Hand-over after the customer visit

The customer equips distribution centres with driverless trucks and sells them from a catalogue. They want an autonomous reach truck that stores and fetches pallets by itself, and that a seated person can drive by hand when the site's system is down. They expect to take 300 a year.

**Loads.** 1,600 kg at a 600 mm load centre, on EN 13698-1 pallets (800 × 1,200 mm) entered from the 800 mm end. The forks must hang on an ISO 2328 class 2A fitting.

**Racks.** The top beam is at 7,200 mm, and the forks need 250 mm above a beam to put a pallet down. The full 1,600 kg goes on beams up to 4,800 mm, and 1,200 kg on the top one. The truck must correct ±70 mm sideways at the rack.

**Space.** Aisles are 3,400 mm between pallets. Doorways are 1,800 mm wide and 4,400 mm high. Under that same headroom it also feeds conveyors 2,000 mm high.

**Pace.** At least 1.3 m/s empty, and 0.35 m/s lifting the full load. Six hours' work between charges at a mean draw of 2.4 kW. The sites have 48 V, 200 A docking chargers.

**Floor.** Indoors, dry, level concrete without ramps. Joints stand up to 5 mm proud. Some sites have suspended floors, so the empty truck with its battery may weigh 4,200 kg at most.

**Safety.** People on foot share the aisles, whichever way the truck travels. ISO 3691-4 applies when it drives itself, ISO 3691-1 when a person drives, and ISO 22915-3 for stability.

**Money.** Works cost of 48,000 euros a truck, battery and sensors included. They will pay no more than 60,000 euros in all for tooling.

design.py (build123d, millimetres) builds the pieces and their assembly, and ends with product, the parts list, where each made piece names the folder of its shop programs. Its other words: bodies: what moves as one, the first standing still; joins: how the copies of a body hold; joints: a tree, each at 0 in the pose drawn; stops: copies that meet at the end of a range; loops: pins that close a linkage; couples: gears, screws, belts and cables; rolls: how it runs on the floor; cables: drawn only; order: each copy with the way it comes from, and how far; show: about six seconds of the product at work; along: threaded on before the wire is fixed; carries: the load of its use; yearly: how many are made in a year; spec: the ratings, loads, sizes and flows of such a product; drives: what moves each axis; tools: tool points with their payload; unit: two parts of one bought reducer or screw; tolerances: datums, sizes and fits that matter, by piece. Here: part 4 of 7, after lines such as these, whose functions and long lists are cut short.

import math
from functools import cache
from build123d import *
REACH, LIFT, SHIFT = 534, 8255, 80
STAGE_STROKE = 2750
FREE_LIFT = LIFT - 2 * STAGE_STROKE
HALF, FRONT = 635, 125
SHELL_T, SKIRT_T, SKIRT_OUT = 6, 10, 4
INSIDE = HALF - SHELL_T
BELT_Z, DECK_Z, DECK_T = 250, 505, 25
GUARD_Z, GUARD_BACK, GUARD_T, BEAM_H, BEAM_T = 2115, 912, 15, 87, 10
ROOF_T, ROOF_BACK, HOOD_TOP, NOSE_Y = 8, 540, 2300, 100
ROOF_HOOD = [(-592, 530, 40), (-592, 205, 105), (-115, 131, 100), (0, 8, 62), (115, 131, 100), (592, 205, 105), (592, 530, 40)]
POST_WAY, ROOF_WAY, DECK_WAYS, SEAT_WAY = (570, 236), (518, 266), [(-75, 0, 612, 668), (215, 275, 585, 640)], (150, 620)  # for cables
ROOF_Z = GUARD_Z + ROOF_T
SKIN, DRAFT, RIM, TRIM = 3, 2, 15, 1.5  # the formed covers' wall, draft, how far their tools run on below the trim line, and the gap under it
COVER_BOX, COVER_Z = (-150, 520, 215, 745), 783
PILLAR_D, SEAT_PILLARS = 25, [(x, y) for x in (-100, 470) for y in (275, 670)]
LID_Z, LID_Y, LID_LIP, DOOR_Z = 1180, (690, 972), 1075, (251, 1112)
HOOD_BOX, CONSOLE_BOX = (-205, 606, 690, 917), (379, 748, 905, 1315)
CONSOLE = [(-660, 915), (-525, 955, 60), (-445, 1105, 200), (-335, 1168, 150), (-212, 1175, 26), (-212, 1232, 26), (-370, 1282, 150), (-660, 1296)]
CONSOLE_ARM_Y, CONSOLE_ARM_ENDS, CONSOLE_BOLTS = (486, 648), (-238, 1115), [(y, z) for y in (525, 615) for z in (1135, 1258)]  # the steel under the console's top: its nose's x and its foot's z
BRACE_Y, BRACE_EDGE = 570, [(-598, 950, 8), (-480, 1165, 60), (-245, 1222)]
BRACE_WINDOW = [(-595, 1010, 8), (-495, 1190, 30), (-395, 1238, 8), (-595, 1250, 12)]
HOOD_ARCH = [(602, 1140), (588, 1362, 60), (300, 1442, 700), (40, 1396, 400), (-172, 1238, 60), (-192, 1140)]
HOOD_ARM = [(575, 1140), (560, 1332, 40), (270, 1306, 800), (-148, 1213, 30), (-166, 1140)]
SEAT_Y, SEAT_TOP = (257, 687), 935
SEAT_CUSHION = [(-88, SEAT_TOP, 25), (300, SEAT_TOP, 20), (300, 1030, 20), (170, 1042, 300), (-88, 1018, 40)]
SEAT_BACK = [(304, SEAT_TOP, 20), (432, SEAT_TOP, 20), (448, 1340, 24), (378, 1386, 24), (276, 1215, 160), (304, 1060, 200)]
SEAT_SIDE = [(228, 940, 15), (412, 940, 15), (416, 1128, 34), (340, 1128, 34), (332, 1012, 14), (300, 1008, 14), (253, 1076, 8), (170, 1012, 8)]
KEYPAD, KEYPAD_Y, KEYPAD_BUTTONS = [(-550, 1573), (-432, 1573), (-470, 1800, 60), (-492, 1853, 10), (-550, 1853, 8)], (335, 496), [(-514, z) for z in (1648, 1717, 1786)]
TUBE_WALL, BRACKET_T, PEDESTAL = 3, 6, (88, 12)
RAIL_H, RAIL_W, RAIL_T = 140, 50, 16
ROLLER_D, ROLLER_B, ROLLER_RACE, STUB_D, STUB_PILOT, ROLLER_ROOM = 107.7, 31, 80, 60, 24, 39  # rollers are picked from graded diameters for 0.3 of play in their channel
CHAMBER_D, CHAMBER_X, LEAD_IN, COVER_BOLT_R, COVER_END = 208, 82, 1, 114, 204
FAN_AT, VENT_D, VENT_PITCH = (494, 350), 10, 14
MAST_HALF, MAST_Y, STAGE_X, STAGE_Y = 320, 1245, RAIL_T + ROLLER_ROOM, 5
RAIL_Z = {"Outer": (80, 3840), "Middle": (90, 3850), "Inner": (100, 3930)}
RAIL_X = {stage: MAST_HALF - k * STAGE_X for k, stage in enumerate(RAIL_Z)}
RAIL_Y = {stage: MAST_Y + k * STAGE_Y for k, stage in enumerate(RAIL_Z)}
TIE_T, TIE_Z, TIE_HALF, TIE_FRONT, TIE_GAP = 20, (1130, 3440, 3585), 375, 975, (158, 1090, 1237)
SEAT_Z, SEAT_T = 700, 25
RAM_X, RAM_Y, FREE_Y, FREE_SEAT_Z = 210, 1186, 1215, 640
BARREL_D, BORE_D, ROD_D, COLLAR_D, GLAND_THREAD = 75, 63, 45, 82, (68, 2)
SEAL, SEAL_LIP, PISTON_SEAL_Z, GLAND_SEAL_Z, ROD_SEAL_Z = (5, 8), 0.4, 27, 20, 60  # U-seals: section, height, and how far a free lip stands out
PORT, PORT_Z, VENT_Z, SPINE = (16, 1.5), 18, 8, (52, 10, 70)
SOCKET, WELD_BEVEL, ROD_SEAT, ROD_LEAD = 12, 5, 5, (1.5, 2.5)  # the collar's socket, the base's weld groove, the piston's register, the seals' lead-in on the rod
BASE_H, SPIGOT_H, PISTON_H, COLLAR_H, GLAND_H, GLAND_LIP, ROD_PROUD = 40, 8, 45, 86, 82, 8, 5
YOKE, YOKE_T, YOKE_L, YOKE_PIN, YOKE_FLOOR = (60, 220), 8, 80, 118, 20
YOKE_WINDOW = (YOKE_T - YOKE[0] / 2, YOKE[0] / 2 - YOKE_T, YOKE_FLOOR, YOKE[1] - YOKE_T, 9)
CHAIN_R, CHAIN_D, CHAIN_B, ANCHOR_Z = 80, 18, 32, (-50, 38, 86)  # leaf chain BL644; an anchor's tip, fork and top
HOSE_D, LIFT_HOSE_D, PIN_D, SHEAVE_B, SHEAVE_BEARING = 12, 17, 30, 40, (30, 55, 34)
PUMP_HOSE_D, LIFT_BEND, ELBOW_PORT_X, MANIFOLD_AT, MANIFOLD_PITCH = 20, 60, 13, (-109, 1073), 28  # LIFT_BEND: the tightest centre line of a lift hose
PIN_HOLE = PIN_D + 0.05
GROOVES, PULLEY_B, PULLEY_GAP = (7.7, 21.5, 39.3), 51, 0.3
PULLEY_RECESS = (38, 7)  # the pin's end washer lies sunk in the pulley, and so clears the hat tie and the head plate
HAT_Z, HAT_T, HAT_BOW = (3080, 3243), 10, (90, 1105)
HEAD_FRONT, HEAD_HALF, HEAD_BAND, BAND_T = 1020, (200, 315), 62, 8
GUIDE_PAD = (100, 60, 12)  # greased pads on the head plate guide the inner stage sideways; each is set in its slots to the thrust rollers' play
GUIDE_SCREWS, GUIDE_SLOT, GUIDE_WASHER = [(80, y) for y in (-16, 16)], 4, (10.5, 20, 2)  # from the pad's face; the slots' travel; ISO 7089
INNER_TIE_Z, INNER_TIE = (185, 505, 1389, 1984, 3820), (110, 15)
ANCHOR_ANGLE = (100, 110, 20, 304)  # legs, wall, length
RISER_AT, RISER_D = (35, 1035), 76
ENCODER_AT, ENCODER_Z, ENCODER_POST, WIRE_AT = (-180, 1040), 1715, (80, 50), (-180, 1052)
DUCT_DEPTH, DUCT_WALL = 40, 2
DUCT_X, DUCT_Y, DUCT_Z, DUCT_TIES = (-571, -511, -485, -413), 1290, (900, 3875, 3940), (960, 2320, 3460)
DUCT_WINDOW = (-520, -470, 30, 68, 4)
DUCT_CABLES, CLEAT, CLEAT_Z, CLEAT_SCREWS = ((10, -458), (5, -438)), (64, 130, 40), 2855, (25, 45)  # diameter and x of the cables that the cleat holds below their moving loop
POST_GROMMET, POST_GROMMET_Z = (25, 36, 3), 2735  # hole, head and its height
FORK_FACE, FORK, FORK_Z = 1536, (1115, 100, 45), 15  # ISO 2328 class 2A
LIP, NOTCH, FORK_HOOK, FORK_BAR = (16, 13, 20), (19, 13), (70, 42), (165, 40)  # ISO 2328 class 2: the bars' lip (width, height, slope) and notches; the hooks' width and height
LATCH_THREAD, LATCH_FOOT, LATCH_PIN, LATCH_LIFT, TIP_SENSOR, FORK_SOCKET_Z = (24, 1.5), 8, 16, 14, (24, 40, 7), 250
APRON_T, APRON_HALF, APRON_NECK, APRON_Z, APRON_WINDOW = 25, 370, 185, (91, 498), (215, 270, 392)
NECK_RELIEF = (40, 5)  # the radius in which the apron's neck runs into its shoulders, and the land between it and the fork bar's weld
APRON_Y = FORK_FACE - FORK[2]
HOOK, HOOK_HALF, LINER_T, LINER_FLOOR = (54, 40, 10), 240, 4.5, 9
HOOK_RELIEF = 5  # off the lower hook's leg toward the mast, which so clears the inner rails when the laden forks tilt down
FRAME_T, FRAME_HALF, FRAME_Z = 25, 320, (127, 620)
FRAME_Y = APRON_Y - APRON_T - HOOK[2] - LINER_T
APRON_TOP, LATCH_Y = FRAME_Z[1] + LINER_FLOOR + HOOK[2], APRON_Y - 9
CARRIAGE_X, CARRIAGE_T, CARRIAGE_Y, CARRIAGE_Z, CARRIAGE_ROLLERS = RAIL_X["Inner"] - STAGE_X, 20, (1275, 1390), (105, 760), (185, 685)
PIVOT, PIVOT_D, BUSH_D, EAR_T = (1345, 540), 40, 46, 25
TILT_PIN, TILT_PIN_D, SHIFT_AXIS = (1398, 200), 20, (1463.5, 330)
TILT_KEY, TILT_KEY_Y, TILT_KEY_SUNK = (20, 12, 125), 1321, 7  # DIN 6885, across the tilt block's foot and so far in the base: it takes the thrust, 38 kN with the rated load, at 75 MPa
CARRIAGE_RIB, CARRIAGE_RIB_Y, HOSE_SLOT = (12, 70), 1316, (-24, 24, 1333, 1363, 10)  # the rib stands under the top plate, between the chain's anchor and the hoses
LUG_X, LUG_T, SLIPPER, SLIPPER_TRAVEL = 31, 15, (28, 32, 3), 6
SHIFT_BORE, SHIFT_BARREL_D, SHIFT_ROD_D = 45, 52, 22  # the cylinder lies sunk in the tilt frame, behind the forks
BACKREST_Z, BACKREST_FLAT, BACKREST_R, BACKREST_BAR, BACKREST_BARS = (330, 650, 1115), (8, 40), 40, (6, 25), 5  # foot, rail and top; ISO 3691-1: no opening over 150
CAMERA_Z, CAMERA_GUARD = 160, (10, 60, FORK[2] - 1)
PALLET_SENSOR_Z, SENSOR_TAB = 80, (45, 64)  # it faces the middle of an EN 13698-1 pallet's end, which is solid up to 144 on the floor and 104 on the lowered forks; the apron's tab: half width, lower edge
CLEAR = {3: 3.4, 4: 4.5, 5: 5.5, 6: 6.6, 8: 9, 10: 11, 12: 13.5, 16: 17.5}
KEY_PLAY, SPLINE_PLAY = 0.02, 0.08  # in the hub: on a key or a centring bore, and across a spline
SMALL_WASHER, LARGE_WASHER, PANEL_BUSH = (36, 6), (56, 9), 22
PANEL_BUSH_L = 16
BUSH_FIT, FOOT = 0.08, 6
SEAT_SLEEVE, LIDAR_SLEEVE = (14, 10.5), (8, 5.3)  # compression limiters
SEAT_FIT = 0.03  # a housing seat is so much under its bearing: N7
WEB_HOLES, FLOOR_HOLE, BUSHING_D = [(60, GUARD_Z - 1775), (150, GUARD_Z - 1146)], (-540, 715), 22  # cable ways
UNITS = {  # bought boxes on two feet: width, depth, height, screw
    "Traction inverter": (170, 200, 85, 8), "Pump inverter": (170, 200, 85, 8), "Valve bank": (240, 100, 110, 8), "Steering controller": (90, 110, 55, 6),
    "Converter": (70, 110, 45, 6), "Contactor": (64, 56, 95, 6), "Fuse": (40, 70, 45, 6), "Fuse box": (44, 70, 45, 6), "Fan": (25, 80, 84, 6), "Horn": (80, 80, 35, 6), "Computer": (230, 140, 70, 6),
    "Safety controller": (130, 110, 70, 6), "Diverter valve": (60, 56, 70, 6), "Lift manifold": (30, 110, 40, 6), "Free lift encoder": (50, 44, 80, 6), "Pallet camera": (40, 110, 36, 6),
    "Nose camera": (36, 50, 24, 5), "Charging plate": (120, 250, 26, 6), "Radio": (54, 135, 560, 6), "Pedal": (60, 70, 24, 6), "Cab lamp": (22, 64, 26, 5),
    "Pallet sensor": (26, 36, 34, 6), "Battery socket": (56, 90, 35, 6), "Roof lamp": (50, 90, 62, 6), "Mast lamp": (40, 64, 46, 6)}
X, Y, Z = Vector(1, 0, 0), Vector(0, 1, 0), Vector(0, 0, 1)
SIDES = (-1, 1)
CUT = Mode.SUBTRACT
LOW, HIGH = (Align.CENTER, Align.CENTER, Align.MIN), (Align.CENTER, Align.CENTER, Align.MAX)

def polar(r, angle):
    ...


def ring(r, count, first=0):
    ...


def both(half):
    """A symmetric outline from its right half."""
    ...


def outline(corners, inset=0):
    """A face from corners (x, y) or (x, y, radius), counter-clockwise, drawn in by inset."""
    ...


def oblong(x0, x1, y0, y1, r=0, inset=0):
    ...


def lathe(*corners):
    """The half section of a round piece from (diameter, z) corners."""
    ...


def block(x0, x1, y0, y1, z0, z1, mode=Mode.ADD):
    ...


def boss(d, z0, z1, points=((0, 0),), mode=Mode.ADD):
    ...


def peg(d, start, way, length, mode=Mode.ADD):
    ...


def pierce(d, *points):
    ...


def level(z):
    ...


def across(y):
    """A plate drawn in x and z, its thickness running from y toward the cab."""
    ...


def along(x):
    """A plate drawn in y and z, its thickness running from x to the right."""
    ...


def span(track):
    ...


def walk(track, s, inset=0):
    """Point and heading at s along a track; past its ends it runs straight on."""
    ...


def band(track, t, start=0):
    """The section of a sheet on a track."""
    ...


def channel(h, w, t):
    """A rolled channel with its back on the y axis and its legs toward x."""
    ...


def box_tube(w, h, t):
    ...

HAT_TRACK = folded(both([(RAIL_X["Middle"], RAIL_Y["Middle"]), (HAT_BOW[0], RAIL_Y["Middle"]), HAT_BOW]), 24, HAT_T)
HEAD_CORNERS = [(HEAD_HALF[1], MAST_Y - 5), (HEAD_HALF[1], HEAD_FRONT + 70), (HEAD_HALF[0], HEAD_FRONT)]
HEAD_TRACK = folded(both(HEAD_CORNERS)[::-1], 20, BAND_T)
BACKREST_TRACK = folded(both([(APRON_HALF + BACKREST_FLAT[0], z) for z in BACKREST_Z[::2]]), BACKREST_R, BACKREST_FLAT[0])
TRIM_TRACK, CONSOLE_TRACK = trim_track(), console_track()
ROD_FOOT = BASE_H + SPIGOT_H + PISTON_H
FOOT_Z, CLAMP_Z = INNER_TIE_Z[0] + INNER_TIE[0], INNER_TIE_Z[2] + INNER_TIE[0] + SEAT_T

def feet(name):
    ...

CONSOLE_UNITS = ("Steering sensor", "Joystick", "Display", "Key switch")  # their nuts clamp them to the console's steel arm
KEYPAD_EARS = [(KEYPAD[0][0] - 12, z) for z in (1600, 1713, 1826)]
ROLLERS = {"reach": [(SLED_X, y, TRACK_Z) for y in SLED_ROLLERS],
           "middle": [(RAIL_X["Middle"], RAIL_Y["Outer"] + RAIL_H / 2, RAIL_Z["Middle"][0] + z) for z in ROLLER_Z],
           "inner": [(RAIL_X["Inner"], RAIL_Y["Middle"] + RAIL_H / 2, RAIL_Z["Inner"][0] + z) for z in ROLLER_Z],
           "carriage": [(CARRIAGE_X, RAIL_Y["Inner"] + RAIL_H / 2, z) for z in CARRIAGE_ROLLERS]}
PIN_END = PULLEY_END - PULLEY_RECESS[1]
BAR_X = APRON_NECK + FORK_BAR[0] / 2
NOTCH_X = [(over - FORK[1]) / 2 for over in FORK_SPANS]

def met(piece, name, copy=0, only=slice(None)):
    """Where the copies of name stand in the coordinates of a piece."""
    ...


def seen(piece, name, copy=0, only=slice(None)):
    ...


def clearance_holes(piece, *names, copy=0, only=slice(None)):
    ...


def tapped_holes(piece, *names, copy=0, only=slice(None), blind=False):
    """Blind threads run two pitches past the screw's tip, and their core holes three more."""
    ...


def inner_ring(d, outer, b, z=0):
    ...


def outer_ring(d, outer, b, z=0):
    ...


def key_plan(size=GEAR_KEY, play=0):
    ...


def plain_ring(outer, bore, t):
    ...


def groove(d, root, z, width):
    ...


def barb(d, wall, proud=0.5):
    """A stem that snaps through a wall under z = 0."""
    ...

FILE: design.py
@cache
def make_riser():
    with BuildPart() as p:
        boss(RISER_D, 0, TIE_Z[1] + TIE_T - TIE_Z[0])
        boss(RISER_D - 2 * TUBE_WALL, 0, TIE_Z[1], mode=CUT)
    return p.part


@cache
def make_encoder_post():
    with BuildPart() as p:
        extrude(box_tube(*ENCODER_POST, TUBE_WALL), ENCODER_Z - 8 - TIE_Z[0] - TIE_T)
    return p.part


@cache
def make_encoder_plate():
    with BuildPart() as p:
        with BuildSketch():
            RectangleRounded(134, 64, 8)
        extrude(amount=8)
        clearance_holes("Encoder plate", "Height encoder screw")
    return p.part


@cache
def make_height_encoder():
    with BuildPart() as p:
        extrude(across(40) * outline([(-68, 0), (62, 0), (112, 82, 10), (112, 222, 12), (-96, 222, 12), (-96, 40, 10)]), 66, dir=-Y)
        extrude(across(-26) * oblong(-50, 62, 6, 216, 4), 14, dir=-Y)
        peg(12, (-4, -40, 128), -Y, 4)
        tapped_holes("Height encoder", "Height encoder screw", blind=True)
    return p.part


@cache
def make_post_plug():
    half = (DUCT_X[1] - DUCT_X[0]) / 2
    plan = (-half, half, -DUCT_DEPTH / 2, DUCT_DEPTH / 2, 2 * DUCT_WALL)
    with BuildPart() as p:
        extrude(oblong(*plan), 2)
        extrude(oblong(*plan, DUCT_WALL) - oblong(*plan, DUCT_WALL + 1.5), -14)
    return p.part

@cache
def make_cable_bushing():
    with BuildPart() as p:
        revolve(lathe((18, -9.2), *barb(BUSHING_D, 6.2, 0.4), (25, 0), (25, 1.5), (18, 1.5)), Axis.Z)
    return p.part


@cache
def make_duct_post():
    with BuildPart() as p:
        extrude(box_tube(DUCT_X[1] - DUCT_X[0], DUCT_DEPTH, DUCT_WALL), DUCT_Z[2] - DUCT_Z[0])
        peg(POST_GROMMET[0], (0, -DUCT_DEPTH / 2, POST_GROMMET_Z - DUCT_Z[0]), Y, DUCT_WALL, CUT)
    return p.part


@cache
def make_cable_duct():
    with BuildPart() as p:
        extrude(channel(DUCT_X[3] - DUCT_X[2], DUCT_DEPTH, TUBE_WALL), DUCT_Z[2] - DUCT_Z[0])
        tapped_holes("Cable duct", "Duct cleat screw")
    return p.part


@cache
def make_duct_cleat():
    with BuildPart() as p:
        Box(*CLEAT, align=LOW)
        fillet(p.edges().filter_by(Axis.Z), 6)
        for d, x in DUCT_CABLES:
            peg(d, (x - (DUCT_X[2] + DUCT_X[3]) / 2, -CLEAT[1] / 2, DUCT_DEPTH / 2 - TUBE_WALL), Y, CLEAT[1], CUT)
        clearance_holes("Duct cleat", "Duct cleat screw")
    return p.part


@cache
def make_post_grommet():
    d, head, h = POST_GROMMET
    with BuildPart() as p:
        revolve(lathe((0, -DUCT_WALL - 3), *barb(d, DUCT_WALL, 1.5), (head, 0), (head, h, 2), (0, h)), Axis.Z)
    return p.part


@cache
def make_duct_tie():
    with BuildPart() as p:
        extrude(oblong(DUCT_X[0], -MAST_HALF, 2, 110) - oblong(*DUCT_WINDOW), SHELL_T)
    return p.part


@cache
def make_duct_head():
    with BuildPart() as p:
        extrude(outline([(DUCT_X[0], DUCT_Z[1]), (DUCT_X[3], DUCT_Z[1]), (DUCT_X[3], 3780), (-MAST_HALF, 3780), (-MAST_HALF, DUCT_Z[2]), (DUCT_X[0], DUCT_Z[2])]), SHELL_T)
        extrude(Pos(DUCT_X[3] + 6, DUCT_Z[2] - 12) * outline([(0, 0, 4), (0, -55, 4), (75, 0, 4)]), SHELL_T, mode=CUT)
    return p.part


@cache
def make_middle_foot_tie():
    with BuildPart() as p:
        extrude(oblong(-RAIL_X["Middle"], RAIL_X["Middle"], RAIL_Z["Middle"][0] + 5, INNER_TIE_Z[0] - 10), HAT_T)
    return p.part


@cache
def make_hat_tie():
    with BuildPart() as p:
        extrude(band(HAT_TRACK, HAT_T), HAT_Z[1] - HAT_Z[0], dir=Z)
        tapped_holes("Hat tie", "Stage target screw")
    return p.part


@cache
def make_head_plate():
    tips, web, back, front = RAIL_X["Middle"] - RAIL_W, RAIL_X["Middle"] - RAIL_T, RAIL_Y["Middle"], RAIL_Y["Middle"] + RAIL_H
    throat = [(tips, front), (tips, front - RAIL_T), (web, front - RAIL_T), (web, back + RAIL_T), (tips, back + RAIL_T), (tips, back)]  # the inner stage's rollers go in here
    with BuildPart() as p:
        extrude(outline(both([(*HEAD_CORNERS[2], 28), (*HEAD_CORNERS[1], 28), (HEAD_HALF[1], front, 15), *throat, (HAT_BOW[0], back, 10), (*HAT_BOW, 15)])), TIE_T)
        clearance_holes("Head plate", "Yoke screw")
        tapped_holes("Head plate", "Guide pad screw")
    return p.part


@cache
def make_guide_pad():
    length, w, t = GUIDE_PAD
    with BuildPart() as p:
        with BuildSketch():
            add(oblong(0, length, -w / 2, w / 2))
            with Locations(*GUIDE_SCREWS):
                SlotCenterToCenter(GUIDE_SLOT, CLEAR[10], mode=CUT)
        extrude(amount=t)
    return p.part


@cache
def make_guide_pad_washer():
    bore, d, t = GUIDE_WASHER
    with BuildPart() as p:
        boss(d, 0, t)
        boss(bore, 0, t, mode=CUT)
    return p.part


@cache
def make_head_band():
    with BuildPart() as p:
        extrude(band(HEAD_TRACK, BAND_T), HEAD_BAND, dir=Z)
    return p.part


@cache
def make_inner_tie():
    with BuildPart() as p:
        extrude(oblong(RAIL_W - RAIL_X["Inner"], RAIL_X["Inner"] - RAIL_W, 0, INNER_TIE[0]), INNER_TIE[1])
    return p.part


@cache
def make_inner_foot_tie():
    with BuildPart() as p:
        add(make_inner_tie())
        tapped_holes("Inner foot tie", "Anchor angle bolt")
    return p.part


@cache
def make_anchor_angle():
    w, h, t, length = ANCHOR_ANGLE
    with BuildPart() as p:
        extrude(outline([(0, 0), (w, 0), (w, t), (t, t), (t, h), (0, h)]), length)
        clearance_holes("Anchor angle", "Anchor angle bolt")
        with Locations(*met("Anchor angle", "Chain anchor", only=slice(2, 4))):
            Cylinder(CLEAR[16] / 2, t, align=HIGH, mode=CUT)
    return p.part


TIE_FACE = RAIL_Y["Inner"] + INNER_TIE[1]


@cache
def make_free_lift_seat():
    with BuildPart() as p:
        extrude(outline(both([(50, FREE_Y - 48, 25), (84, RAIL_Y["Inner"]), (84, TIE_FACE)])), SEAT_T)
        clearance_holes("Free lift seat", "Ram base screw", only=slice(2, 3))
    return p.part


@cache
def make_free_lift_clamp():
    with BuildPart() as p:
        with BuildSketch():
            add(outline([(-85, HAT_BOW[1] + 5, 20), (26, HAT_BOW[1] + 5, 12), (26, FREE_Y - 60), (70, FREE_Y - 35, 20), (84, TIE_FACE), (-85, TIE_FACE)]))
            pierce(BARREL_D + 0.6, (0, FREE_Y))
            pierce(CLEAR[16], (0, FREE_Y - CHAIN_R))
            pierce(13, (-70, FREE_Y))  # the encoder's cable
        extrude(amount=SEAT_T)
        tapped_holes("Free lift clamp", "Free lift encoder screw")
    return p.part


@cache
def make_free_lift_spine():
    with BuildPart() as p:  # it hangs the ram's seat from the chain's anchor
        extrude(oblong(RAIL_Y["Inner"] - SPINE[2], RAIL_Y["Inner"], FREE_SEAT_Z, CLAMP_Z - SEAT_T), SPINE[1])
    return p.part


# ---------------------------------------------------------------- lift cylinders
@cache
def make_ram_base():
    top = BASE_H + SPIGOT_H
    with BuildPart() as p:
        revolve(lathe((0, 0), (BARREL_D - 2, 0), (BARREL_D, 1), (BARREL_D, BASE_H - WELD_BEVEL), (BARREL_D - 2 * WELD_BEVEL, BASE_H), (BORE_D - 0.2, BASE_H), (BORE_D - 0.2, top - 1), (BORE_D - 2.2, top), (0, top)), Axis.Z)
        peg(PORT[0], (0, -BARREL_D / 2, PORT_Z), Y, 15, CUT)
        peg(PORT[0] - PORT[1], (0, -BARREL_D / 2, PORT_Z), Y, 24, CUT)
        boss(9, PORT_Z, top, [(0, -19)], CUT)
        tapped_holes("Ram base", "Ram base screw", only=slice(1), blind=True)
    return p.part


def barrel(stroke):
    length = ROD_FOOT + stroke - BASE_H
    with BuildPart() as p:  # its mouth is chamfered for the piston's seal
        revolve(lathe((BORE_D, 0), (BARREL_D, 0), (BARREL_D, length), (BORE_D + 2 * LEAD_IN, length), (BORE_D, length - LEAD_IN)), Axis.Z)
    return p.part


def hexagon(flats, z0, z1):
    with BuildSketch(level(z0)) as s:
        RegularPolygon(flats / 2, 6, major_radius=False)
    extrude(s.sketch, z1 - z0)


@cache
def make_burst_valve():
    with BuildPart() as p:
        boss(PORT[0], -12, 2)
        hexagon(22, 2, 16)
        boss(14, 16, 26)
    return p.part


@cache
def make_burst_valve_elbow():
    with BuildPart() as p:
        boss(PORT[0], -12, 14)
        block(-11 - ELBOW_PORT_X, 11 + ELBOW_PORT_X, -11, 11, 14, 36)
        for s in SIDES:
            peg(16, (s * ELBOW_PORT_X, -11, 25), -Y, 15)
    return p.part


@cache
def make_bleed_screw():
    with BuildPart() as p:
        boss(5, -5, 1)
        hexagon(8, 1, 6)
    return p.part


@cache
def make_breather():
    with BuildPart() as p:
        add(make_bleed_screw())
        boss(6, 6, 10)
    return p.part


def piston_rod(name, stroke, only):
    length = ROD_SEAT + stroke + GLAND_H + ROD_PROUD
    with BuildPart() as p:
        revolve(lathe((0, 0), (ROD_D, 0), (ROD_D, length - ROD_LEAD[1]), (ROD_D - 2 * ROD_LEAD[0], length), (0, length)), Axis.Z)
        tapped_holes(name, "Piston screw", "Rod screw", only=only, blind=True)
    return p.part


@cache
def make_main_barrel():
    return barrel(STAGE_STROKE)


@cache
def make_free_lift_barrel():
    return barrel(FREE_LIFT / 2)


@cache
def make_main_rod():
    return piston_rod("Main rod", STAGE_STROKE, slice(1))


@cache
def make_free_lift_rod():
    return piston_rod("Free lift rod", FREE_LIFT / 2, slice(2, 3))


COLLAR_THREAD_Z, GLAND_THREAD_Z, PISTON_D = SOCKET + 42, (44, 70), BORE_D - 0.4
THREAD_CORE, SEAL_ROOT, SEAL_BACK = GLAND_THREAD[0] - 2.1, BORE_D - 2 * SEAL[0], ROD_D + 2 * SEAL[0]


def ring_groove(z):
    return groove(PISTON_D, SEAL_ROOT, z - 1, SEAL[1] + 1)


def u_seal(d):
    """Its lips look down, toward the oil."""
    outer, h, lip = d + 2 * SEAL[0], SEAL[1], 2 * SEAL_LIP
    with BuildPart() as p:
        revolve(lathe((d - lip, 0), (d + 3, 0), (d + 4, h / 2), (outer - 4, h / 2), (outer - 3, 0), (outer + lip, 0), (outer + lip, 2), (outer, h - 2), (outer, h), (d, h), (d, h - 2), (d - lip, 2)), Axis.Z)
    return p.part


@cache
def make_ram_collar():
    d, socket = GLAND_THREAD[0], BARREL_D + 0.2
    with BuildPart() as p:  # its socket centres it on the barrel and is welded outside; the gland and its seal sit in the collar alone, 32 from the weld
        revolve(lathe((socket, 0), (COLLAR_D, 0), (COLLAR_D, COLLAR_H), (d, COLLAR_H), (d, COLLAR_THREAD_Z), (THREAD_CORE, COLLAR_THREAD_Z), (THREAD_CORE, COLLAR_THREAD_Z - 7), (BORE_D, COLLAR_THREAD_Z - 11),
                      (BORE_D, SOCKET), (socket, SOCKET)), Axis.Z)
        peg(5, (0, -COLLAR_D / 2, SOCKET + VENT_Z), Y, 14, CUT)
    return p.part


@cache
def make_gland():
    d, bore, under = GLAND_THREAD[0], ROD_D + 0.08, GLAND_H - GLAND_LIP
    with BuildPart() as p:
        revolve(lathe((bore, 0), (PISTON_D - 2, 0), (PISTON_D, 1), *ring_groove(GLAND_SEAL_Z), (PISTON_D, GLAND_THREAD_Z[0]), (d - 3, GLAND_THREAD_Z[0]), (d, GLAND_THREAD_Z[0] + 1.5), (d, GLAND_THREAD_Z[1]), (d - 3, GLAND_THREAD_Z[1]),
                      (d - 3, under), (COLLAR_D, under), (COLLAR_D, GLAND_H - 1), (COLLAR_D - 2, GLAND_H), (SEAL_BACK, GLAND_H), (SEAL_BACK, GLAND_H - SEAL[1]), (bore, GLAND_H - SEAL[1]),
                      *groove(bore, SEAL_BACK, ROD_SEAL_Z - 1, SEAL[1] + 1)[::-1]), Axis.Z)
        boss(5.5, GLAND_H - 5, GLAND_H, ring(34, 2), CUT)  # for a pin spanner
    return p.part


@cache
def make_rod_seal():
    return u_seal(ROD_D)


@cache
def make_wiper():
    return plain_ring(SEAL_BACK, ROD_D, SEAL[1])


@cache
def make_bonded_seal():
    return plain_ring(24, 16.7, 1.5)


def piston(seat, seal_groove=()):
    """Its face is hollowed, so that the oil gets under it when it rests on the base. The rod's ground end centres it."""
    register = ROD_D + 0.04
    revolve(lathe((44, 0), (PISTON_D - 2, 0), (PISTON_D, 1), *seal_groove, (PISTON_D, PISTON_H), (register + 1, PISTON_H), (register, PISTON_H - 0.5), (register, PISTON_H - ROD_SEAT),
                  (CLEAR[16], PISTON_H - ROD_SEAT), (CLEAR[16], seat), (26, seat), (26, 2), (44, 2)), Axis.Z)


@cache
def make_piston():
    with BuildPart() as p:
        piston(19.5, ring_groove(PISTON_SEAL_Z))
    return p.part


@cache
def make_guide_piston():
    with BuildPart() as p:  # oil passes it, so that a main cylinder works on its rod's area and moves after the free lift
        piston(18)
        boss(4.5, 0, PISTON_H, ring(27, 6), CUT)
    return p.part


@cache
def make_piston_seal():
    return u_seal(SEAL_ROOT)


@cache
def make_gland_seal():
    return make_piston_seal()


@cache
def make_yoke():
    with BuildPart() as p:
        Box(YOKE_L, *YOKE, align=LOW)
        extrude(along(-YOKE_L / 2) * oblong(*YOKE_WINDOW), YOKE_L, dir=X, mode=CUT)
        peg(PIN_HOLE, (0, -YOKE[0], YOKE_PIN), Y, 2 * YOKE[0], CUT)
        boss(25, YOKE[1] - YOKE_T, YOKE[1], mode=CUT)
        clearance_holes("Yoke", "Rod screw", only=slice(1))
        tapped_holes("Yoke", "Yoke screw", only=slice(2))
    return p.part


@cache
def make_sheave():
    b, tread, rim, seat = SHEAVE_B / 2, 2 * CHAIN_R - CHAIN_D, 2 * CHAIN_R + 4, SHEAVE_BEARING[1] - SEAT_FIT
    with BuildPart() as p:
        revolve(lathe((seat - 4, -b), (rim - 2, -b), (rim, 1 - b), *groove(rim, tread, -CHAIN_B / 2, CHAIN_B), (rim, b - 1), (rim - 2, b), (seat + 2, b), (seat, b - 1), (seat, -SHEAVE_BEARING[2] / 2), (seat - 4, -SHEAVE_BEARING[2] / 2)), Axis.Z)
    return p.part


@cache
def make_sheave_bearing_inner_ring():
    b = YOKE[0] - 2 * YOKE_T - 0.4
    with BuildPart() as p:
        inner_ring(*SHEAVE_BEARING[:2], b, -b / 2)
    return p.part


@cache
def make_sheave_bearing_outer_ring():
    with BuildPart() as p:
        outer_ring(*SHEAVE_BEARING, -SHEAVE_BEARING[2] / 2)
    return p.part


@cache
def make_sheave_pin():
    face, d = -YOKE[0] / 2, PIN_D + 0.01
    with BuildPart() as p:
        revolve(lathe((0, face - 4), (38, face - 4), (38, face), (d, face), (d, PIN_END - 1), (d - 2, PIN_END), (0, PIN_END)), Axis.Z)
        tapped_holes("Sheave pin", "Small end screw", only=slice(2, 3), blind=True)
    return p.part


@cache
def make_hose_pulley():
    rim = 2 * CHAIN_R + 6
    grooves = [corner for z, d in zip(GROOVES, (HOSE_D, HOSE_D, LIFT_HOSE_D)) for corner in groove(rim, 2 * CHAIN_R - d, z - d / 2 - 0.1, d + 0.2)]
    with BuildPart() as p:
        revolve(lathe((PIN_D + 0.3, 0), (rim, 0), *grooves, (rim, PULLEY_B), (PIN_D + 0.3, PULLEY_B)), Axis.Z)
        boss(PULLEY_RECESS[0], PULLEY_B - PULLEY_RECESS[1], PULLEY_B, mode=CUT)
    return p.part


@cache
def make_chain_anchor():
    tip, fork, top = ANCHOR_Z
    with BuildPart() as p:  # a nut on each side of its plate sets the chain's length, and locks it
        boss(16, tip, fork)
        extrude(across(CHAIN_B / 2) * outline([(-12, fork), (12, fork), (12, top, 11), (-12, top, 11)]), CHAIN_B, dir=-Y)
        for y in (-8, 0, 8):  # the comb for the chain's plates
            block(-12, 12, y - 2, y + 2, fork + 20, top, CUT)
        peg(8, (0, -CHAIN_B / 2, top - 12), Y, CHAIN_B)
    return p.part


# ================================================================ fork carriage
@cache
def make_carriage_plate():
    with BuildPart() as p:
        with BuildSketch():
            add(oblong(*CARRIAGE_Y, *CARRIAGE_Z))
            pierce(STUB_PILOT + 0.3, *[(y, z) for _, y, z in ROLLERS["carriage"]])
            pierce(PIVOT_D + 0.25, PIVOT)
        extrude(amount=CARRIAGE_T)
    return p.part


def carriage_cross_plate():
    extrude(oblong(CARRIAGE_T - CARRIAGE_X, CARRIAGE_X - CARRIAGE_T, *CARRIAGE_Y), SEAT_T)


@cache
def make_carriage_top():
    with BuildPart() as p:
        carriage_cross_plate()
        boss(CLEAR[16], 0, SEAT_T, [(0, FREE_Y + CHAIN_R)], CUT)
        extrude(oblong(*HOSE_SLOT), SEAT_T, mode=CUT)
        tapped_holes("Carriage top", "Diverter valve screw")
    return p.part


@cache
def make_carriage_base():
    with BuildPart() as p:
        carriage_cross_plate()
        clearance_holes("Carriage base", "Tilt barrel screw")
        extrude(met("Carriage base", "Tilt key")[0] * key_plan(TILT_KEY, KEY_PLAY), TILT_KEY[1], mode=CUT)
    return p.part


@cache
def make_carriage_rib():
    (t, h), top = CARRIAGE_RIB, CARRIAGE_Z[1] - SEAT_T
    with BuildPart() as p:
        extrude(oblong(CARRIAGE_T - CARRIAGE_X, CARRIAGE_X - CARRIAGE_T, top - h, top), t)
    return p.part


@cache
def make_tilt_key():
    with BuildPart() as p:
        extrude(key_plan(TILT_KEY), TILT_KEY[1])
    return p.part


TILT_STROKE = (-12.5, 24)


@cache
def make_tilt_barrel():
    way = (TILT_KEY[0] + KEY_PLAY) / 2
    with BuildPart() as p:
        extrude(outline([(-65, -50), (65, -50), (65, 50, 20), (-65, 50, 20)]), 86)
        boss(70, 21 + TILT_STROKE[0], 41 + TILT_STROKE[1], mode=CUT)
        boss(30.05, 41, 86, mode=CUT)
        extrude(met("Tilt barrel", "Tilt key")[0] * oblong(-70, 70, -way, way), TILT_KEY[1] + 0.3, mode=CUT)
        tapped_holes("Tilt barrel", "Tilt barrel screw", blind=True)
    return p.part


@cache
def make_tilt_rod():
    eye = TILT_PIN[0] - CARRIAGE_Y[0]
    with BuildPart() as p:
        boss(69.95, 21, 41)
        boss(30, 41, eye)
        peg(36, (-15.5, 0, eye), X, 31)
        peg(TILT_PIN_D + 0.05, (-20, 0, eye), X, 40, CUT)
    return p.part


@cache
def make_tilt_pin():
    with BuildPart() as p:
        revolve(lathe((0, 0), (TILT_PIN_D - 2, 0), (TILT_PIN_D, 2), (TILT_PIN_D, 58), (TILT_PIN_D - 2, 60), (0, 60)), Axis.Z)
    return p.part


SLIPPER_BORE = TILT_PIN_D - 0.04


@cache
def make_tilt_slipper():
    with BuildPart() as p:
        with BuildSketch():
            RectangleRounded(*SLIPPER)
            pierce(SLIPPER_BORE, (0, 0))
        extrude(amount=LUG_T)
    return p.part


@cache
def make_tilt_frame():
    with BuildPart() as p:
        with BuildSketch():
            add(oblong(-FRAME_HALF, FRAME_HALF, *FRAME_Z))
            for x0, x1 in ((-280, -205), (205, 280)):
                add(oblong(x0, x1, FRAME_Z[0] + 85, FRAME_Z[1] - 85, 30), mode=CUT)
            add(oblong(-85, 85, 405, FRAME_Z[1] - 85, 30), mode=CUT)
            add(oblong(SHIFT_BARREL[0] - 42, SHIFT_BARREL[1] + 6, SHIFT_AXIS[1] - 27, SHIFT_AXIS[1] + 27, 10), mode=CUT)
        extrude(amount=FRAME_T)
        tapped_holes("Tilt frame", "Shift barrel screw")
    return p.part


@cache
def make_tilt_ear():
    (y, z), face = PIVOT, FRAME_Y - FRAME_T
    with BuildPart() as p:
        with BuildSketch():
            add(outline([(y - 45, z - 36, 40), (face, z - 110), (face, z + 45), (y - 45, z + 45, 40)]))
            pierce(BUSH_D, PIVOT)
        extrude(amount=EAR_T)
    return p.part


@cache
def make_tilt_bush():
    d, bore = BUSH_D + BUSH_FIT, PIVOT_D + 0.04 + BUSH_FIT  # pressing closes the bore
    with BuildPart() as p:
        revolve(lathe((bore, 0), (d - 1, 0), (d, 1), (d, EAR_T - 1), (d - 1, EAR_T), (bore, EAR_T)), Axis.Z)
    return p.part


@cache
def make_tilt_lug():
    (y, z), face = TILT_PIN, FRAME_Y - FRAME_T
    with BuildPart() as p:
        with BuildSketch():
            add(outline([(y - 22, z - 36, 14), (face, z - 44), (face, z + 44), (y - 22, z + 36, 14)]))
            with Locations(TILT_PIN):
                RectangleRounded(SLIPPER[0] + 0.5, SLIPPER[1] + 2 * SLIPPER_TRAVEL, SLIPPER[2], mode=CUT)
        extrude(amount=LUG_T)
    return p.part


@cache
def make_pivot_pin():
    d, end = PIVOT_D - 0.03, 2 * CARRIAGE_X
    with BuildPart() as p:
        revolve(lathe((0, -6), (50, -6), (50, 0), (d, 0), (d, end - 3), (d - 2, end - 2), (0, end - 2)), Axis.Z)
        tapped_holes("Pivot pin", "Large end screw", only=slice(3, 4), blind=True)
    return p.part


@cache
def make_apron():
    (low, high), h, (r, land) = APRON_Z, FORK_BAR[1], NECK_RELIEF
    with BuildPart() as p:  # its corners take the fork bars, whose welds end outside the neck's reliefs
        with BuildSketch():
            add(outline(both([(*SENSOR_TAB, 8), (SENSOR_TAB[0], low, 12), (APRON_NECK, low), (APRON_NECK, low + h), (APRON_HALF, low + h), (APRON_HALF, high - h), (APRON_NECK, high - h), (APRON_NECK, APRON_TOP)])))
            add(oblong(-APRON_WINDOW[0], APRON_WINDOW[0], *APRON_WINDOW[1:], 20), mode=CUT)
            with Locations(*[(s * APRON_NECK, high + r) for s in SIDES]):
                SlotCenterToCenter(2 * land, 2 * r, mode=CUT)
        extrude(amount=APRON_T)
        clearance_holes("Apron", "Shift rod screw")
        tapped_holes("Apron", "Pallet camera screw", "Pallet sensor screw", "Backrest screw", blind=True)
    return p.part


@cache
def make_fork_bar():
    length, h = FORK_BAR
    with BuildPart() as p:  # ISO 2328 class 2, its lip on y = 0; butt-welded into the apron and dressed flush
        extrude(along(-length / 2) * outline([(-h, 0), (0, 0), (0, LIP[0]), ((LIP[0] - APRON_T) / math.tan(math.radians(LIP[2])), APRON_T), (-h, APRON_T)]), length, dir=X)
        with BuildSketch(), Locations(*[(x - BAR_X, 0) for x in NOTCH_X]):
            RectangleRounded(NOTCH[0], 2 * NOTCH[1], 2)
        extrude(amount=APRON_T, mode=CUT)
    return p.part


@cache
def make_apron_hook():
    with BuildPart() as p:
        extrude(channel(*HOOK), 2 * HOOK_HALF)
        tapped_holes("Apron hook", "Liner screw", only=slice(2), blind=True)
    return p.part


@cache
def make_lower_apron_hook():
    with BuildPart() as p:
        add(make_apron_hook())
        block(0, HOOK[1], HOOK[0] / 2 - HOOK_RELIEF, HOOK[0] / 2, 0, 2 * HOOK_HALF, CUT)
    return p.part


LINER = (HOOK[0] - 2 * HOOK[2] - 0.4, HOOK[1] - HOOK[2], FRAME_T + 0.8)  # outside, depth, slot
LINER_CORNERS = [(0, -LINER[0] / 2), (LINER[1], -LINER[0] / 2), (LINER[1], -LINER[2] / 2), (LINER_FLOOR, -LINER[2] / 2), (LINER_FLOOR, LINER[2] / 2), (LINER[1], LINER[2] / 2), (LINER[1], LINER[0] / 2), (0, LINER[0] / 2)]


@cache
def make_slide_liner():
    with BuildPart() as p:
        extrude(outline(LINER_CORNERS), 2 * HOOK_HALF)
        for at in met("Slide liner", "Liner screw", only=slice(2)):
            peg(8.5, at.position, X, 20, CUT)
    return p.part


@cache
def make_load_backrest():
    with BuildPart() as p:  # its legs keep the forks on the bars
        extrude(band(BACKREST_TRACK, BACKREST_FLAT[0]), BACKREST_FLAT[1], dir=Z)
        clearance_holes("Load backrest", "Backrest screw")
    return p.part


@cache
def make_backrest_rail():
    with BuildPart() as p:
        Box(*BACKREST_FLAT, 2 * APRON_HALF, align=LOW)
    return p.part


@cache
def make_backrest_bar():
    with BuildPart() as p:
        Box(*BACKREST_BAR, BACKREST_Z[2] - BACKREST_FLAT[0] - BACKREST_Z[1], align=LOW)
    return p.part


@cache
def make_camera_guard():
    with BuildPart() as p:
        Box(*CAMERA_GUARD, align=LOW)
    return p.part


SHIFT_BARREL, SHIFT_PISTON = (-130, 100), (-30, 0)


@cache
def make_shift_barrel():
    back = FRAME_Y - SHIFT_AXIS[0]
    with BuildPart() as p:
        boss(SHIFT_BARREL_D, *SHIFT_BARREL)
        for at in met("Shift barrel", "Shift barrel screw")[::2]:
            block(back, back + 8, -52, 52, at.position.Z - 15, at.position.Z + 15)
        boss(SHIFT_BORE, SHIFT_PISTON[0] - SHIFT, SHIFT_PISTON[1] + SHIFT, mode=CUT)
        boss(SHIFT_ROD_D + 0.05, 0, SHIFT_BARREL[1], mode=CUT)
        clearance_holes("Shift barrel", "Shift barrel screw")
    return p.part


@cache
def make_shift_rod():
    face, back, edge = APRON_Y - APRON_T - SHIFT_AXIS[0], -SHIFT_ROD_D / 2, APRON_WINDOW[0]
    with BuildPart() as p:  # its end plate lies behind the apron
        boss(SHIFT_BORE - 0.05, *SHIFT_PISTON)
        boss(SHIFT_ROD_D, SHIFT_PISTON[1], edge - 25)
        block(back + 0.5, 16, -20, 20, edge - 25, edge - 1)
        block(back + 0.5, face, -42, 42, edge - 25, edge + 32)
        tapped_holes("Shift rod", "Shift rod screw")
    return p.part


def tip_sensor(sunk, mode=Mode.ADD):
    (w, length, h), tip, middle = TIP_SENSOR, FORK_FACE + FORK[0], FORK_Z + FORK[2] - 6
    block(tip - length, tip - sunk, middle - h / 2, middle + h / 2, (FORK[1] - w) / 2, (FORK[1] + w) / 2, mode)


@cache
def make_fork():
    (length, w, t), (low, high), slope = FORK, APRON_Z, math.tan(math.radians(LIP[2]))
    back, throat, blade, top = FRAME_Y + 2, APRON_Y - LIP[0] - 0.3, FORK_Z + t, high + FORK_HOOK[1]
    upper = [(APRON_Y, high), (APRON_Y, top), (back, top, 8), (back, high - LIP[1]), (throat - LIP[1] * slope, high - LIP[1]), (throat, high)]
    lower = [(APRON_Y, blade), (APRON_Y, low - 1.5), (throat, low - 1.5), (throat - LIP[1] * slope, low + LIP[1] - 1.5), (back, low + LIP[1] - 1.5), (back, blade, 8)]
    with BuildPart() as p:
        extrude(outline([(APRON_Y, FORK_Z, 25), (FORK_FACE + length / 2, FORK_Z), (FORK_FACE + length, blade - 12, 2), (FORK_FACE + length, blade, 2), (FORK_FACE, blade, 20), (FORK_FACE, top, 15), (APRON_Y, top)]), w)
        for hook in (upper, lower):
            extrude(level((w - FORK_HOOK[0]) / 2) * outline(hook), FORK_HOOK[0], dir=Z)
        peg(LATCH_THREAD[0], (LATCH_Y, high, w / 2), Y, FORK_HOOK[1], CUT)
        peg(LATCH_PIN + 1, (LATCH_Y, high, w / 2), -Y, LIP[1], CUT)
        tip_sensor(0, CUT)
        for side, way in ((0, Z), (w, -Z)):  # the sensor's lead runs inside the fork to a socket in either flank
            peg(12, (APRON_Y + t / 2, FORK_SOCKET_Z, side), way, 10, CUT)
    return p.part


@cache
def make_fork_tip_sensor():
    with BuildPart() as p:
        tip_sensor(3)
    return p.part


@cache
def make_latch_body():
    with BuildPart() as p:
        boss(LATCH_THREAD[0], LATCH_FOOT, FORK_HOOK[1])
        hexagon(27, FORK_HOOK[1], FORK_HOOK[1] + 8)
        boss(LATCH_PIN + 0.05, LATCH_FOOT, FORK_HOOK[1] + 8, mode=CUT)
        boss(LATCH_PIN + 4, LATCH_FOOT + 8, LATCH_FOOT + 12 + LATCH_LIFT, mode=CUT)  # the spring's room
    return p.part


@cache
def make_latch_pin():
    knob = FORK_HOOK[1] + 12
    with BuildPart() as p:
        revolve(lathe((0, 1 - NOTCH[1]), (LATCH_PIN - 3, 1 - NOTCH[1]), (LATCH_PIN, 3 - NOTCH[1]), (LATCH_PIN, knob), (30, knob), (30, knob + 14, 5), (0, knob + 14)), Axis.Z)
        boss(LATCH_PIN + 3.8, LATCH_FOOT + 8, LATCH_FOOT + 12)
    return p.part


# ================================================================ formed covers: each body is drawn in by inset for its tool
def roof_hood_body(inset=0):
    with BuildPart() as p:
        extrude(level(ROOF_Z - RIM) * outline(ROOF_HOOD, inset), HOOD_TOP - ROOF_Z + RIM - inset, dir=Z, taper=DRAFT + 0.6)
        fillet(p.edges().group_by(Axis.Z)[-1], 10 - inset)
    return p.part


def motor_cover_body(inset=0):
    with BuildPart() as p:
        extrude(level(DECK_Z - RIM) * oblong(*COVER_BOX, 55, inset), COVER_Z - DECK_Z + RIM - inset, dir=Z, taper=DRAFT + 1)
        fillet(p.edges().group_by(Axis.Z)[-1], 18 - inset)
    return p.part


def cushion(side, taper, r, inset):
    """A side view in x and z, narrowed in y by a tapered prism, its two flanks rounded all along."""
    with BuildPart() as p:
        extrude(across(1000) * outline(side, inset), 900, dir=-Y)
        add(taper, mode=Mode.INTERSECT)
        flanks = p.faces().filter_by(lambda f: abs(f.normal_at().Y) > 0.9)
        fillet([e for f in flanks for e in f.edges() if e.geom_type != GeomType.LINE or not all(any(abs(v.X - c[0]) + abs(v.Z - c[1]) < 12 for c in side if len(c) == 2) for v in e.vertices())], r - inset)
    return p.part


def console_body(inset=0):
    y0, y1, flange = CONSOLE_BOX[0] + 18, CONSOLE_BOX[1] - 17, SHELL_T - INSIDE + SKIN - inset
    with BuildPart() as p:
        add(cushion(CONSOLE, Solid.extrude(outline([(-670, y0), (-190, y0 + 68), (-190, y1 - 68), (-670, y1)], inset), Z * GUARD_Z), 22, inset))
        block(-700, flange, *CONSOLE_BOX)
        fillet(p.faces().filter_by(Axis.X).sort_by(Axis.X)[1].inner_wires()[0].edges(), 3 + inset)
    return p.part


def battery_hood_body(inset=0):
    def wedge(y0, y1):
        return Solid.extrude(along(-HALF) * outline([(y0, 1130), (y1, 1130), (y1 - 22, 1450), (y0 + 22, 1450)], inset), X * 2 * HALF)

    with BuildPart() as p:
        add(cushion(HOOD_ARCH, wedge(779, HOOD_BOX[3] - 12), 36, inset))
        add(cushion(HOOD_ARM, wedge(HOOD_BOX[2] + 12, 850), 20, inset))
        fillet(p.edges(Select.NEW).filter_by(lambda e: e.center().Z > 1141), 3 + inset)
    return p.part


@cache
def make_roof_hood():
    with BuildPart() as p:
        add(roof_hood_body())
        add(roof_hood_body(SKIN), mode=CUT)
        split(bisect_by=Plane.XY.offset(ROOF_Z + TRIM))
        clearance_holes("Roof hood", "Roof hood screw")
        boss(LIDAR_SLEEVE[0] + 0.5, HOOD_TOP - 5, HOOD_TOP, seen("Roof hood", "Lidar screw"), CUT)
        boss(22, HOOD_TOP - 5, HOOD_TOP, [(0, NOSE_Y)], CUT)
        for s in SIDES:  # the corner sensors' cables
            peg(11, (s * 570, 385, ROOF_Z + 25), X * s, 30, CUT)
    return p.part


@cache
def make_motor_cover():
    with BuildPart() as p:
        add(motor_cover_body())
        add(motor_cover_body(SKIN), mode=CUT)
        split(bisect_by=Plane.XY.offset(DECK_Z + TRIM))
        boss(SEAT_SLEEVE[0] + 1, COVER_Z - 5, COVER_Z, SEAT_PILLARS, CUT)
        boss(14, COVER_Z - 5, COVER_Z, [SEAT_WAY], CUT)
        with Locations(along(COVER_BOX[1] - 12) * Pos(FAN_AT[1], DECK_Z + UNITS["Fan"][2] / 2, 0)), GridLocations(VENT_PITCH, VENT_PITCH, 5, 5):
            Cylinder(VENT_D / 2, 14, align=LOW, mode=CUT)
    return p.part


@cache
def make_seat_sleeve():
    return plain_ring(*SEAT_SLEEVE, SKIN)


@cache
def make_lidar_sleeve():
    return plain_ring(*LIDAR_SLEEVE, SKIN)

def panel_holes(piece, *names, depth=2 * SKIN):
    for name in names:
        with Locations(*met(piece, name)):
            Cylinder((PANEL_BUSH + 0.5) / 2, 2 * depth, mode=CUT)


@cache
def make_console():
    wall = SHELL_T - INSIDE
    with BuildPart() as p:
        add(console_body())
        add(console_body(SKIN), mode=CUT)
        split(bisect_by=Plane.YZ.offset(wall))
        clearance_holes("Console", "Console screw")
        panel_holes("Console", *CONSOLE_UNITS)
        peg(18, (-570, 660, 900), Z, 70, CUT)  # cable
    return p.part


@cache
def make_console_arm():
    with BuildPart() as p:  # it carries the wheel, the joystick and a driver who leans on them; the console is only its cover
        extrude(band(CONSOLE_TRACK, BRACKET_T), CONSOLE_ARM_Y[1] - CONSOLE_ARM_Y[0], dir=Z)
        panel_holes("Console arm", *CONSOLE_UNITS, depth=PANEL_BUSH_L)
        tapped_holes("Console arm", "Console arm screw")
    return p.part


@cache
def make_console_brace():
    wall, foot, heel = SHELL_T - INSIDE, CONSOLE_ARM_ENDS[1], BRACE_EDGE[0][1]
    bend = span(CONSOLE_TRACK) - sum(length for length, _ in CONSOLE_TRACK[3][-2:])
    nose, knee, root = (walk(CONSOLE_TRACK, s, BRACKET_T / 2)[:2] for s in (BRACKET_T, CONSOLE_TRACK[3][0][0] + CONSOLE_TRACK[3][1][0] / 2, bend - BRACKET_T))
    with BuildPart() as p:  # its heel bears on the post where the shell doubles it
        with BuildSketch():
            add(outline([(wall, heel), *BRACE_EDGE, nose, knee, root, (wall, root[1] - root[0] + wall)]))
            add(band(CONSOLE_TRACK, 2 * BRACKET_T, -BRACKET_T), mode=CUT)
            add(oblong(wall, wall + BRACKET_T, foot - BRACKET_T, foot), mode=CUT)
            add(outline(BRACE_WINDOW), mode=CUT)
        extrude(amount=BRACKET_T)
    return p.part


@cache
def make_battery_hood():
    with BuildPart() as p:
        add(battery_hood_body())
        block(*HOOD_BOX, LID_Z, LID_Z + SKIN)
        add(battery_hood_body(SKIN), mode=CUT)
        split(bisect_by=Plane.XY.offset(LID_Z))
        clearance_holes("Battery hood", "Battery hood screw")
        panel_holes("Battery hood", "Cab stop button")
    return p.part


def keypad_body():
    with BuildPart() as p:
        extrude(outline(KEYPAD), KEYPAD_Y[1] - KEYPAD_Y[0], taper=1)
        extrude(oblong(KEYPAD[0][0] - 22, KEYPAD[0][0] + 10, KEYPAD_EARS[0][1] - 12, KEYPAD_EARS[-1][1] + 12, 6), SKIN)
    return p.part


@cache
def make_keypad_housing():
    with BuildPart() as p:
        add(keypad_body())
        extrude(outline(KEYPAD, SKIN), KEYPAD_Y[1] - KEYPAD_Y[0] - SKIN, taper=1, mode=CUT)
        fillet(p.edges().group_by(Axis.Z)[-2], 1.2)
        clearance_holes("Keypad housing", "Keypad screw")
        panel_holes("Keypad housing", "Keypad button")
    return p.part


# ================================================================ bought cab fittings; pedals, joystick, buttons and the seat are drawn at rest
@cache
def make_seat_base():
    with BuildPart() as p:
        extrude(level(COVER_Z) * oblong(-75, 430, SEAT_Y[0] + 4, SEAT_Y[1] - 4, 45), 108)
        for k, inset in enumerate((14, 2, 14, 2)):  # bellows
            extrude(level(COVER_Z + 108 + 11 * k) * oblong(-75, 430, SEAT_Y[0] + 4, SEAT_Y[1] - 4, 45, inset), 11)
        for y in {y for _, y in SEAT_PILLARS}:
            extrude(level(COVER_Z) * oblong(SEAT_PILLARS[0][0] - 15, SEAT_PILLARS[-1][0] + 15, y - 15, y + 15, 14), FOOT)
        clearance_holes("Seat base", "Seat screw")
    return p.part


def upholstery(side):
    extrude(across(SEAT_Y[1]) * outline(side), SEAT_Y[1] - SEAT_Y[0], dir=-Y)


@cache
def make_seat_cushion():
    with BuildPart() as p:
        upholstery(SEAT_CUSHION)
        fillet(p.faces().filter_by(Axis.Y).edges(), 18)
        peg(1200, (-100, sum(SEAT_Y) / 2, 1608), X, 420, CUT)
    return p.part


@cache
def make_seat_back():
    with BuildPart() as p:
        upholstery(SEAT_BACK)
        fillet(p.faces().filter_by(Axis.Y).edges(), 18)
        peg(700, (-28, sum(SEAT_Y) / 2, 1030), (0.05, 0, 1), 400, CUT)
    return p.part


@cache
def make_seat_side():
    with BuildPart() as p:  # hinge cover and belt reel
        extrude(across(SEAT_Y[0]) * outline(SEAT_SIDE), 24, dir=-Y)
        fillet(p.faces().sort_by(Axis.Y)[0].edges(), 6)
        for x, z in ((255, 965), (355, 975), (385, 960)):
            peg(14, (x, SEAT_Y[0] - 24, z), -Y, 4)
    return p.part


def panel_bush():
    boss(PANEL_BUSH, -PANEL_BUSH_L, 0)


@cache
def make_panel_nut():
    with BuildPart() as p:
        with BuildSketch():
            RegularPolygon(13.5, 6, major_radius=False)
            Circle(PANEL_BUSH / 2, mode=CUT)
        extrude(amount=6)
    return p.part


@cache
def make_steering_sensor():
    with BuildPart() as p:
        panel_bush()
        revolve(lathe((0, 0), (90, 0), (70, 20, 5), (0, 20)), Axis.Z)
        boss(12.05, -8, 20, mode=CUT)
    return p.part


@cache
def make_steering_wheel():
    with BuildPart() as p:
        revolve(lathe((0, -7), (12, -7), (12, 21), (56, 21), (56, 50, 3), (0, 50)), Axis.Z)
        for angle in (30, 150, 270):
            extrude(level(40) * Rot(0, 0, angle) * oblong(20, 88, -9, 9), 4)
        revolve(lathe((152, 31, 8), (198, 31, 8), (198, 53, 8), (152, 53, 8)), Axis.Z)
        boss(6, 50, 58, [polar(87.5, 70)])
        boss(26, 58, 76, [polar(87.5, 70)])  # knob
    return p.part


@cache
def make_joystick():
    with BuildPart() as p:
        panel_bush()
        revolve(lathe((0, 0), (50, 0), (50, 8), (16, 30), (14, 58), (42, 64, 6), (42, 84, 10), (0, 84)), Axis.Z)
    return p.part


@cache
def make_display():
    with BuildPart() as p:
        panel_bush()
        extrude(oblong(-42, 42, -45, 45, 8), 16)
        extrude(level(15) * oblong(-34, 34, -37, 37, 2), 1, mode=CUT)
    return p.part


@cache
def make_key_switch():
    with BuildPart() as p:
        panel_bush()
        revolve(lathe((0, 0), (30, 0), (30, 10, 2), (0, 10)), Axis.Z)
        extrude(across(2) * oblong(-11, 11, 8, 32, 6), 4, dir=-Y)
    return p.part


def mushroom(z):
    revolve(lathe((0, z), (24, z), (24, z + 16), (40, z + 16), (40, z + 32, 8), (0, z + 32)), Axis.Z)


@cache
def make_cab_stop_button():
    with BuildPart() as p:
        panel_bush()
        boss(32, 0, 8)
        mushroom(8)
    return p.part


@cache
def make_keypad_button():
    with BuildPart() as p:
        panel_bush()
        revolve(lathe((0, 0), (48, 0), (48, 8, 3), (38, 8), (38, 13, 4), (0, 13)), Axis.Z)
    return p.part


@cache
def make_stop_box():
    with BuildPart() as p:
        extrude(oblong(-36, 36, -36, 36, 8), 42)
        tapped_holes("Stop box", "Stop box screw", only=slice(2), blind=True)
    return p.part


@cache
def make_stop_lid():
    with BuildPart() as p:
        extrude(level(42) * oblong(-36, 36, -36, 36, 8), 11)
        fillet(p.edges().group_by(Axis.Z)[-1], 4)
    return p.part


@cache
def make_stop_button():
    with BuildPart() as p:
        mushroom(53)
    return p.part


# ================================================================ bought electrics and valves
def unit_box(name, r=5):
    w, d, h, screw = UNITS[name]
    extrude(oblong(-w / 2, w / 2, -d / 2, d / 2, r), h)
    extrude(oblong(-10, 10, -d / 2 - 20, d / 2 + 20, 8), FOOT)
    boss(CLEAR[screw], 0, FOOT, feet(name), CUT)
    return w, d, h


def socket(x0, x1, y0, y1, z):
    """A keyed socket on top of a unit."""
    block(x0, x1, y0, y1, z, z + 10)
    block(x0 + 2, x1 - 2, y0 + 2, y1 - 2, z + 2, z + 10, CUT)
    block(x0 + 2, x0 + 4, y0 + 2, y0 + 6, z + 2, z + 10)


def inverter(name):
    with BuildPart() as p:
        w, d, h = unit_box(name)
        boss(18, h, h + 12, [(x, 60) for x in (-40, 0, 40)] + [(x, 10) for x in (-20, 20)])  # U, V, W, B+, B-
        socket(-30, 30, -70, -45, h)
    return p.part


@cache
def make_traction_inverter():
    return inverter("Traction inverter")


@cache
def make_pump_inverter():
    return inverter("Pump inverter")


@cache
def make_valve_bank():
    with BuildPart() as p:
        w, d, h = unit_box("Valve bank")
        for x in (-90, -35, 35, 90):
            peg(38, (x, d / 2, 65), Y, 55)  # proportional solenoids
            for z in (45, 85):
                peg(20, (x, -d / 2, z), -Y, 14)  # work ports
        for y in (-22, 22):
            peg(26, (w / 2, y, 65), X, 16)  # P and T
        peg(34, (90, d / 2, 22), Y, 50)  # lock valve
        for x in (30, 56):
            peg(20, (x, d / 2, 22), Y, 50)  # the lift's two load sensors
    return p.part


def electronics(name, r=5):
    with BuildPart() as p:
        w, d, h = unit_box(name, r)
        socket(-w / 4, w / 4, -9, 9, h)
    return p.part


@cache
def make_steering_controller():
    return electronics("Steering controller")


@cache
def make_converter():
    return electronics("Converter")


@cache
def make_safety_controller():
    return electronics("Safety controller")


@cache
def make_computer():
    with BuildPart() as p:
        w, d, h = unit_box("Computer")
        with Locations((-25, 0, h)), GridLocations(14, 0, 12, 1):
            Box(8, d, 24, mode=CUT)  # fins
        socket(70, 105, -30, 30, h)
    return p.part


@cache
def make_contactor():
    with BuildPart() as p:
        w, d, h = unit_box("Contactor", 8)
        boss(16, h, h + 14, [(-16, 0), (16, 0)])
    return p.part


@cache
def make_fuse():
    with BuildPart() as p:
        w, d, h = unit_box("Fuse")
        boss(16, h, h + 14, [(0, -22), (0, 22)])
    return p.part


@cache
def make_fuse_box():
    with BuildPart() as p:
        w, d, h = unit_box("Fuse box")
        boss(10, h, h + 10, [(0, 14 * k) for k in range(-2, 3)])
    return p.part


@cache
def make_fan():
    with BuildPart() as p:
        w, d, h = unit_box("Fan", 3)
        with BuildSketch(along(-w / 2) * Pos(0, h / 2, 0)):
            Circle(38)
            Circle(16, mode=CUT)
            with PolarLocations(0, 4):
                Rectangle(80, 2, mode=CUT)
        extrude(amount=w, mode=CUT)
    return p.part


@cache
def make_horn():
    with BuildPart() as p:
        w, d, h = unit_box("Horn", 39)
        boss(50, h - 4, h, mode=CUT)
    return p.part
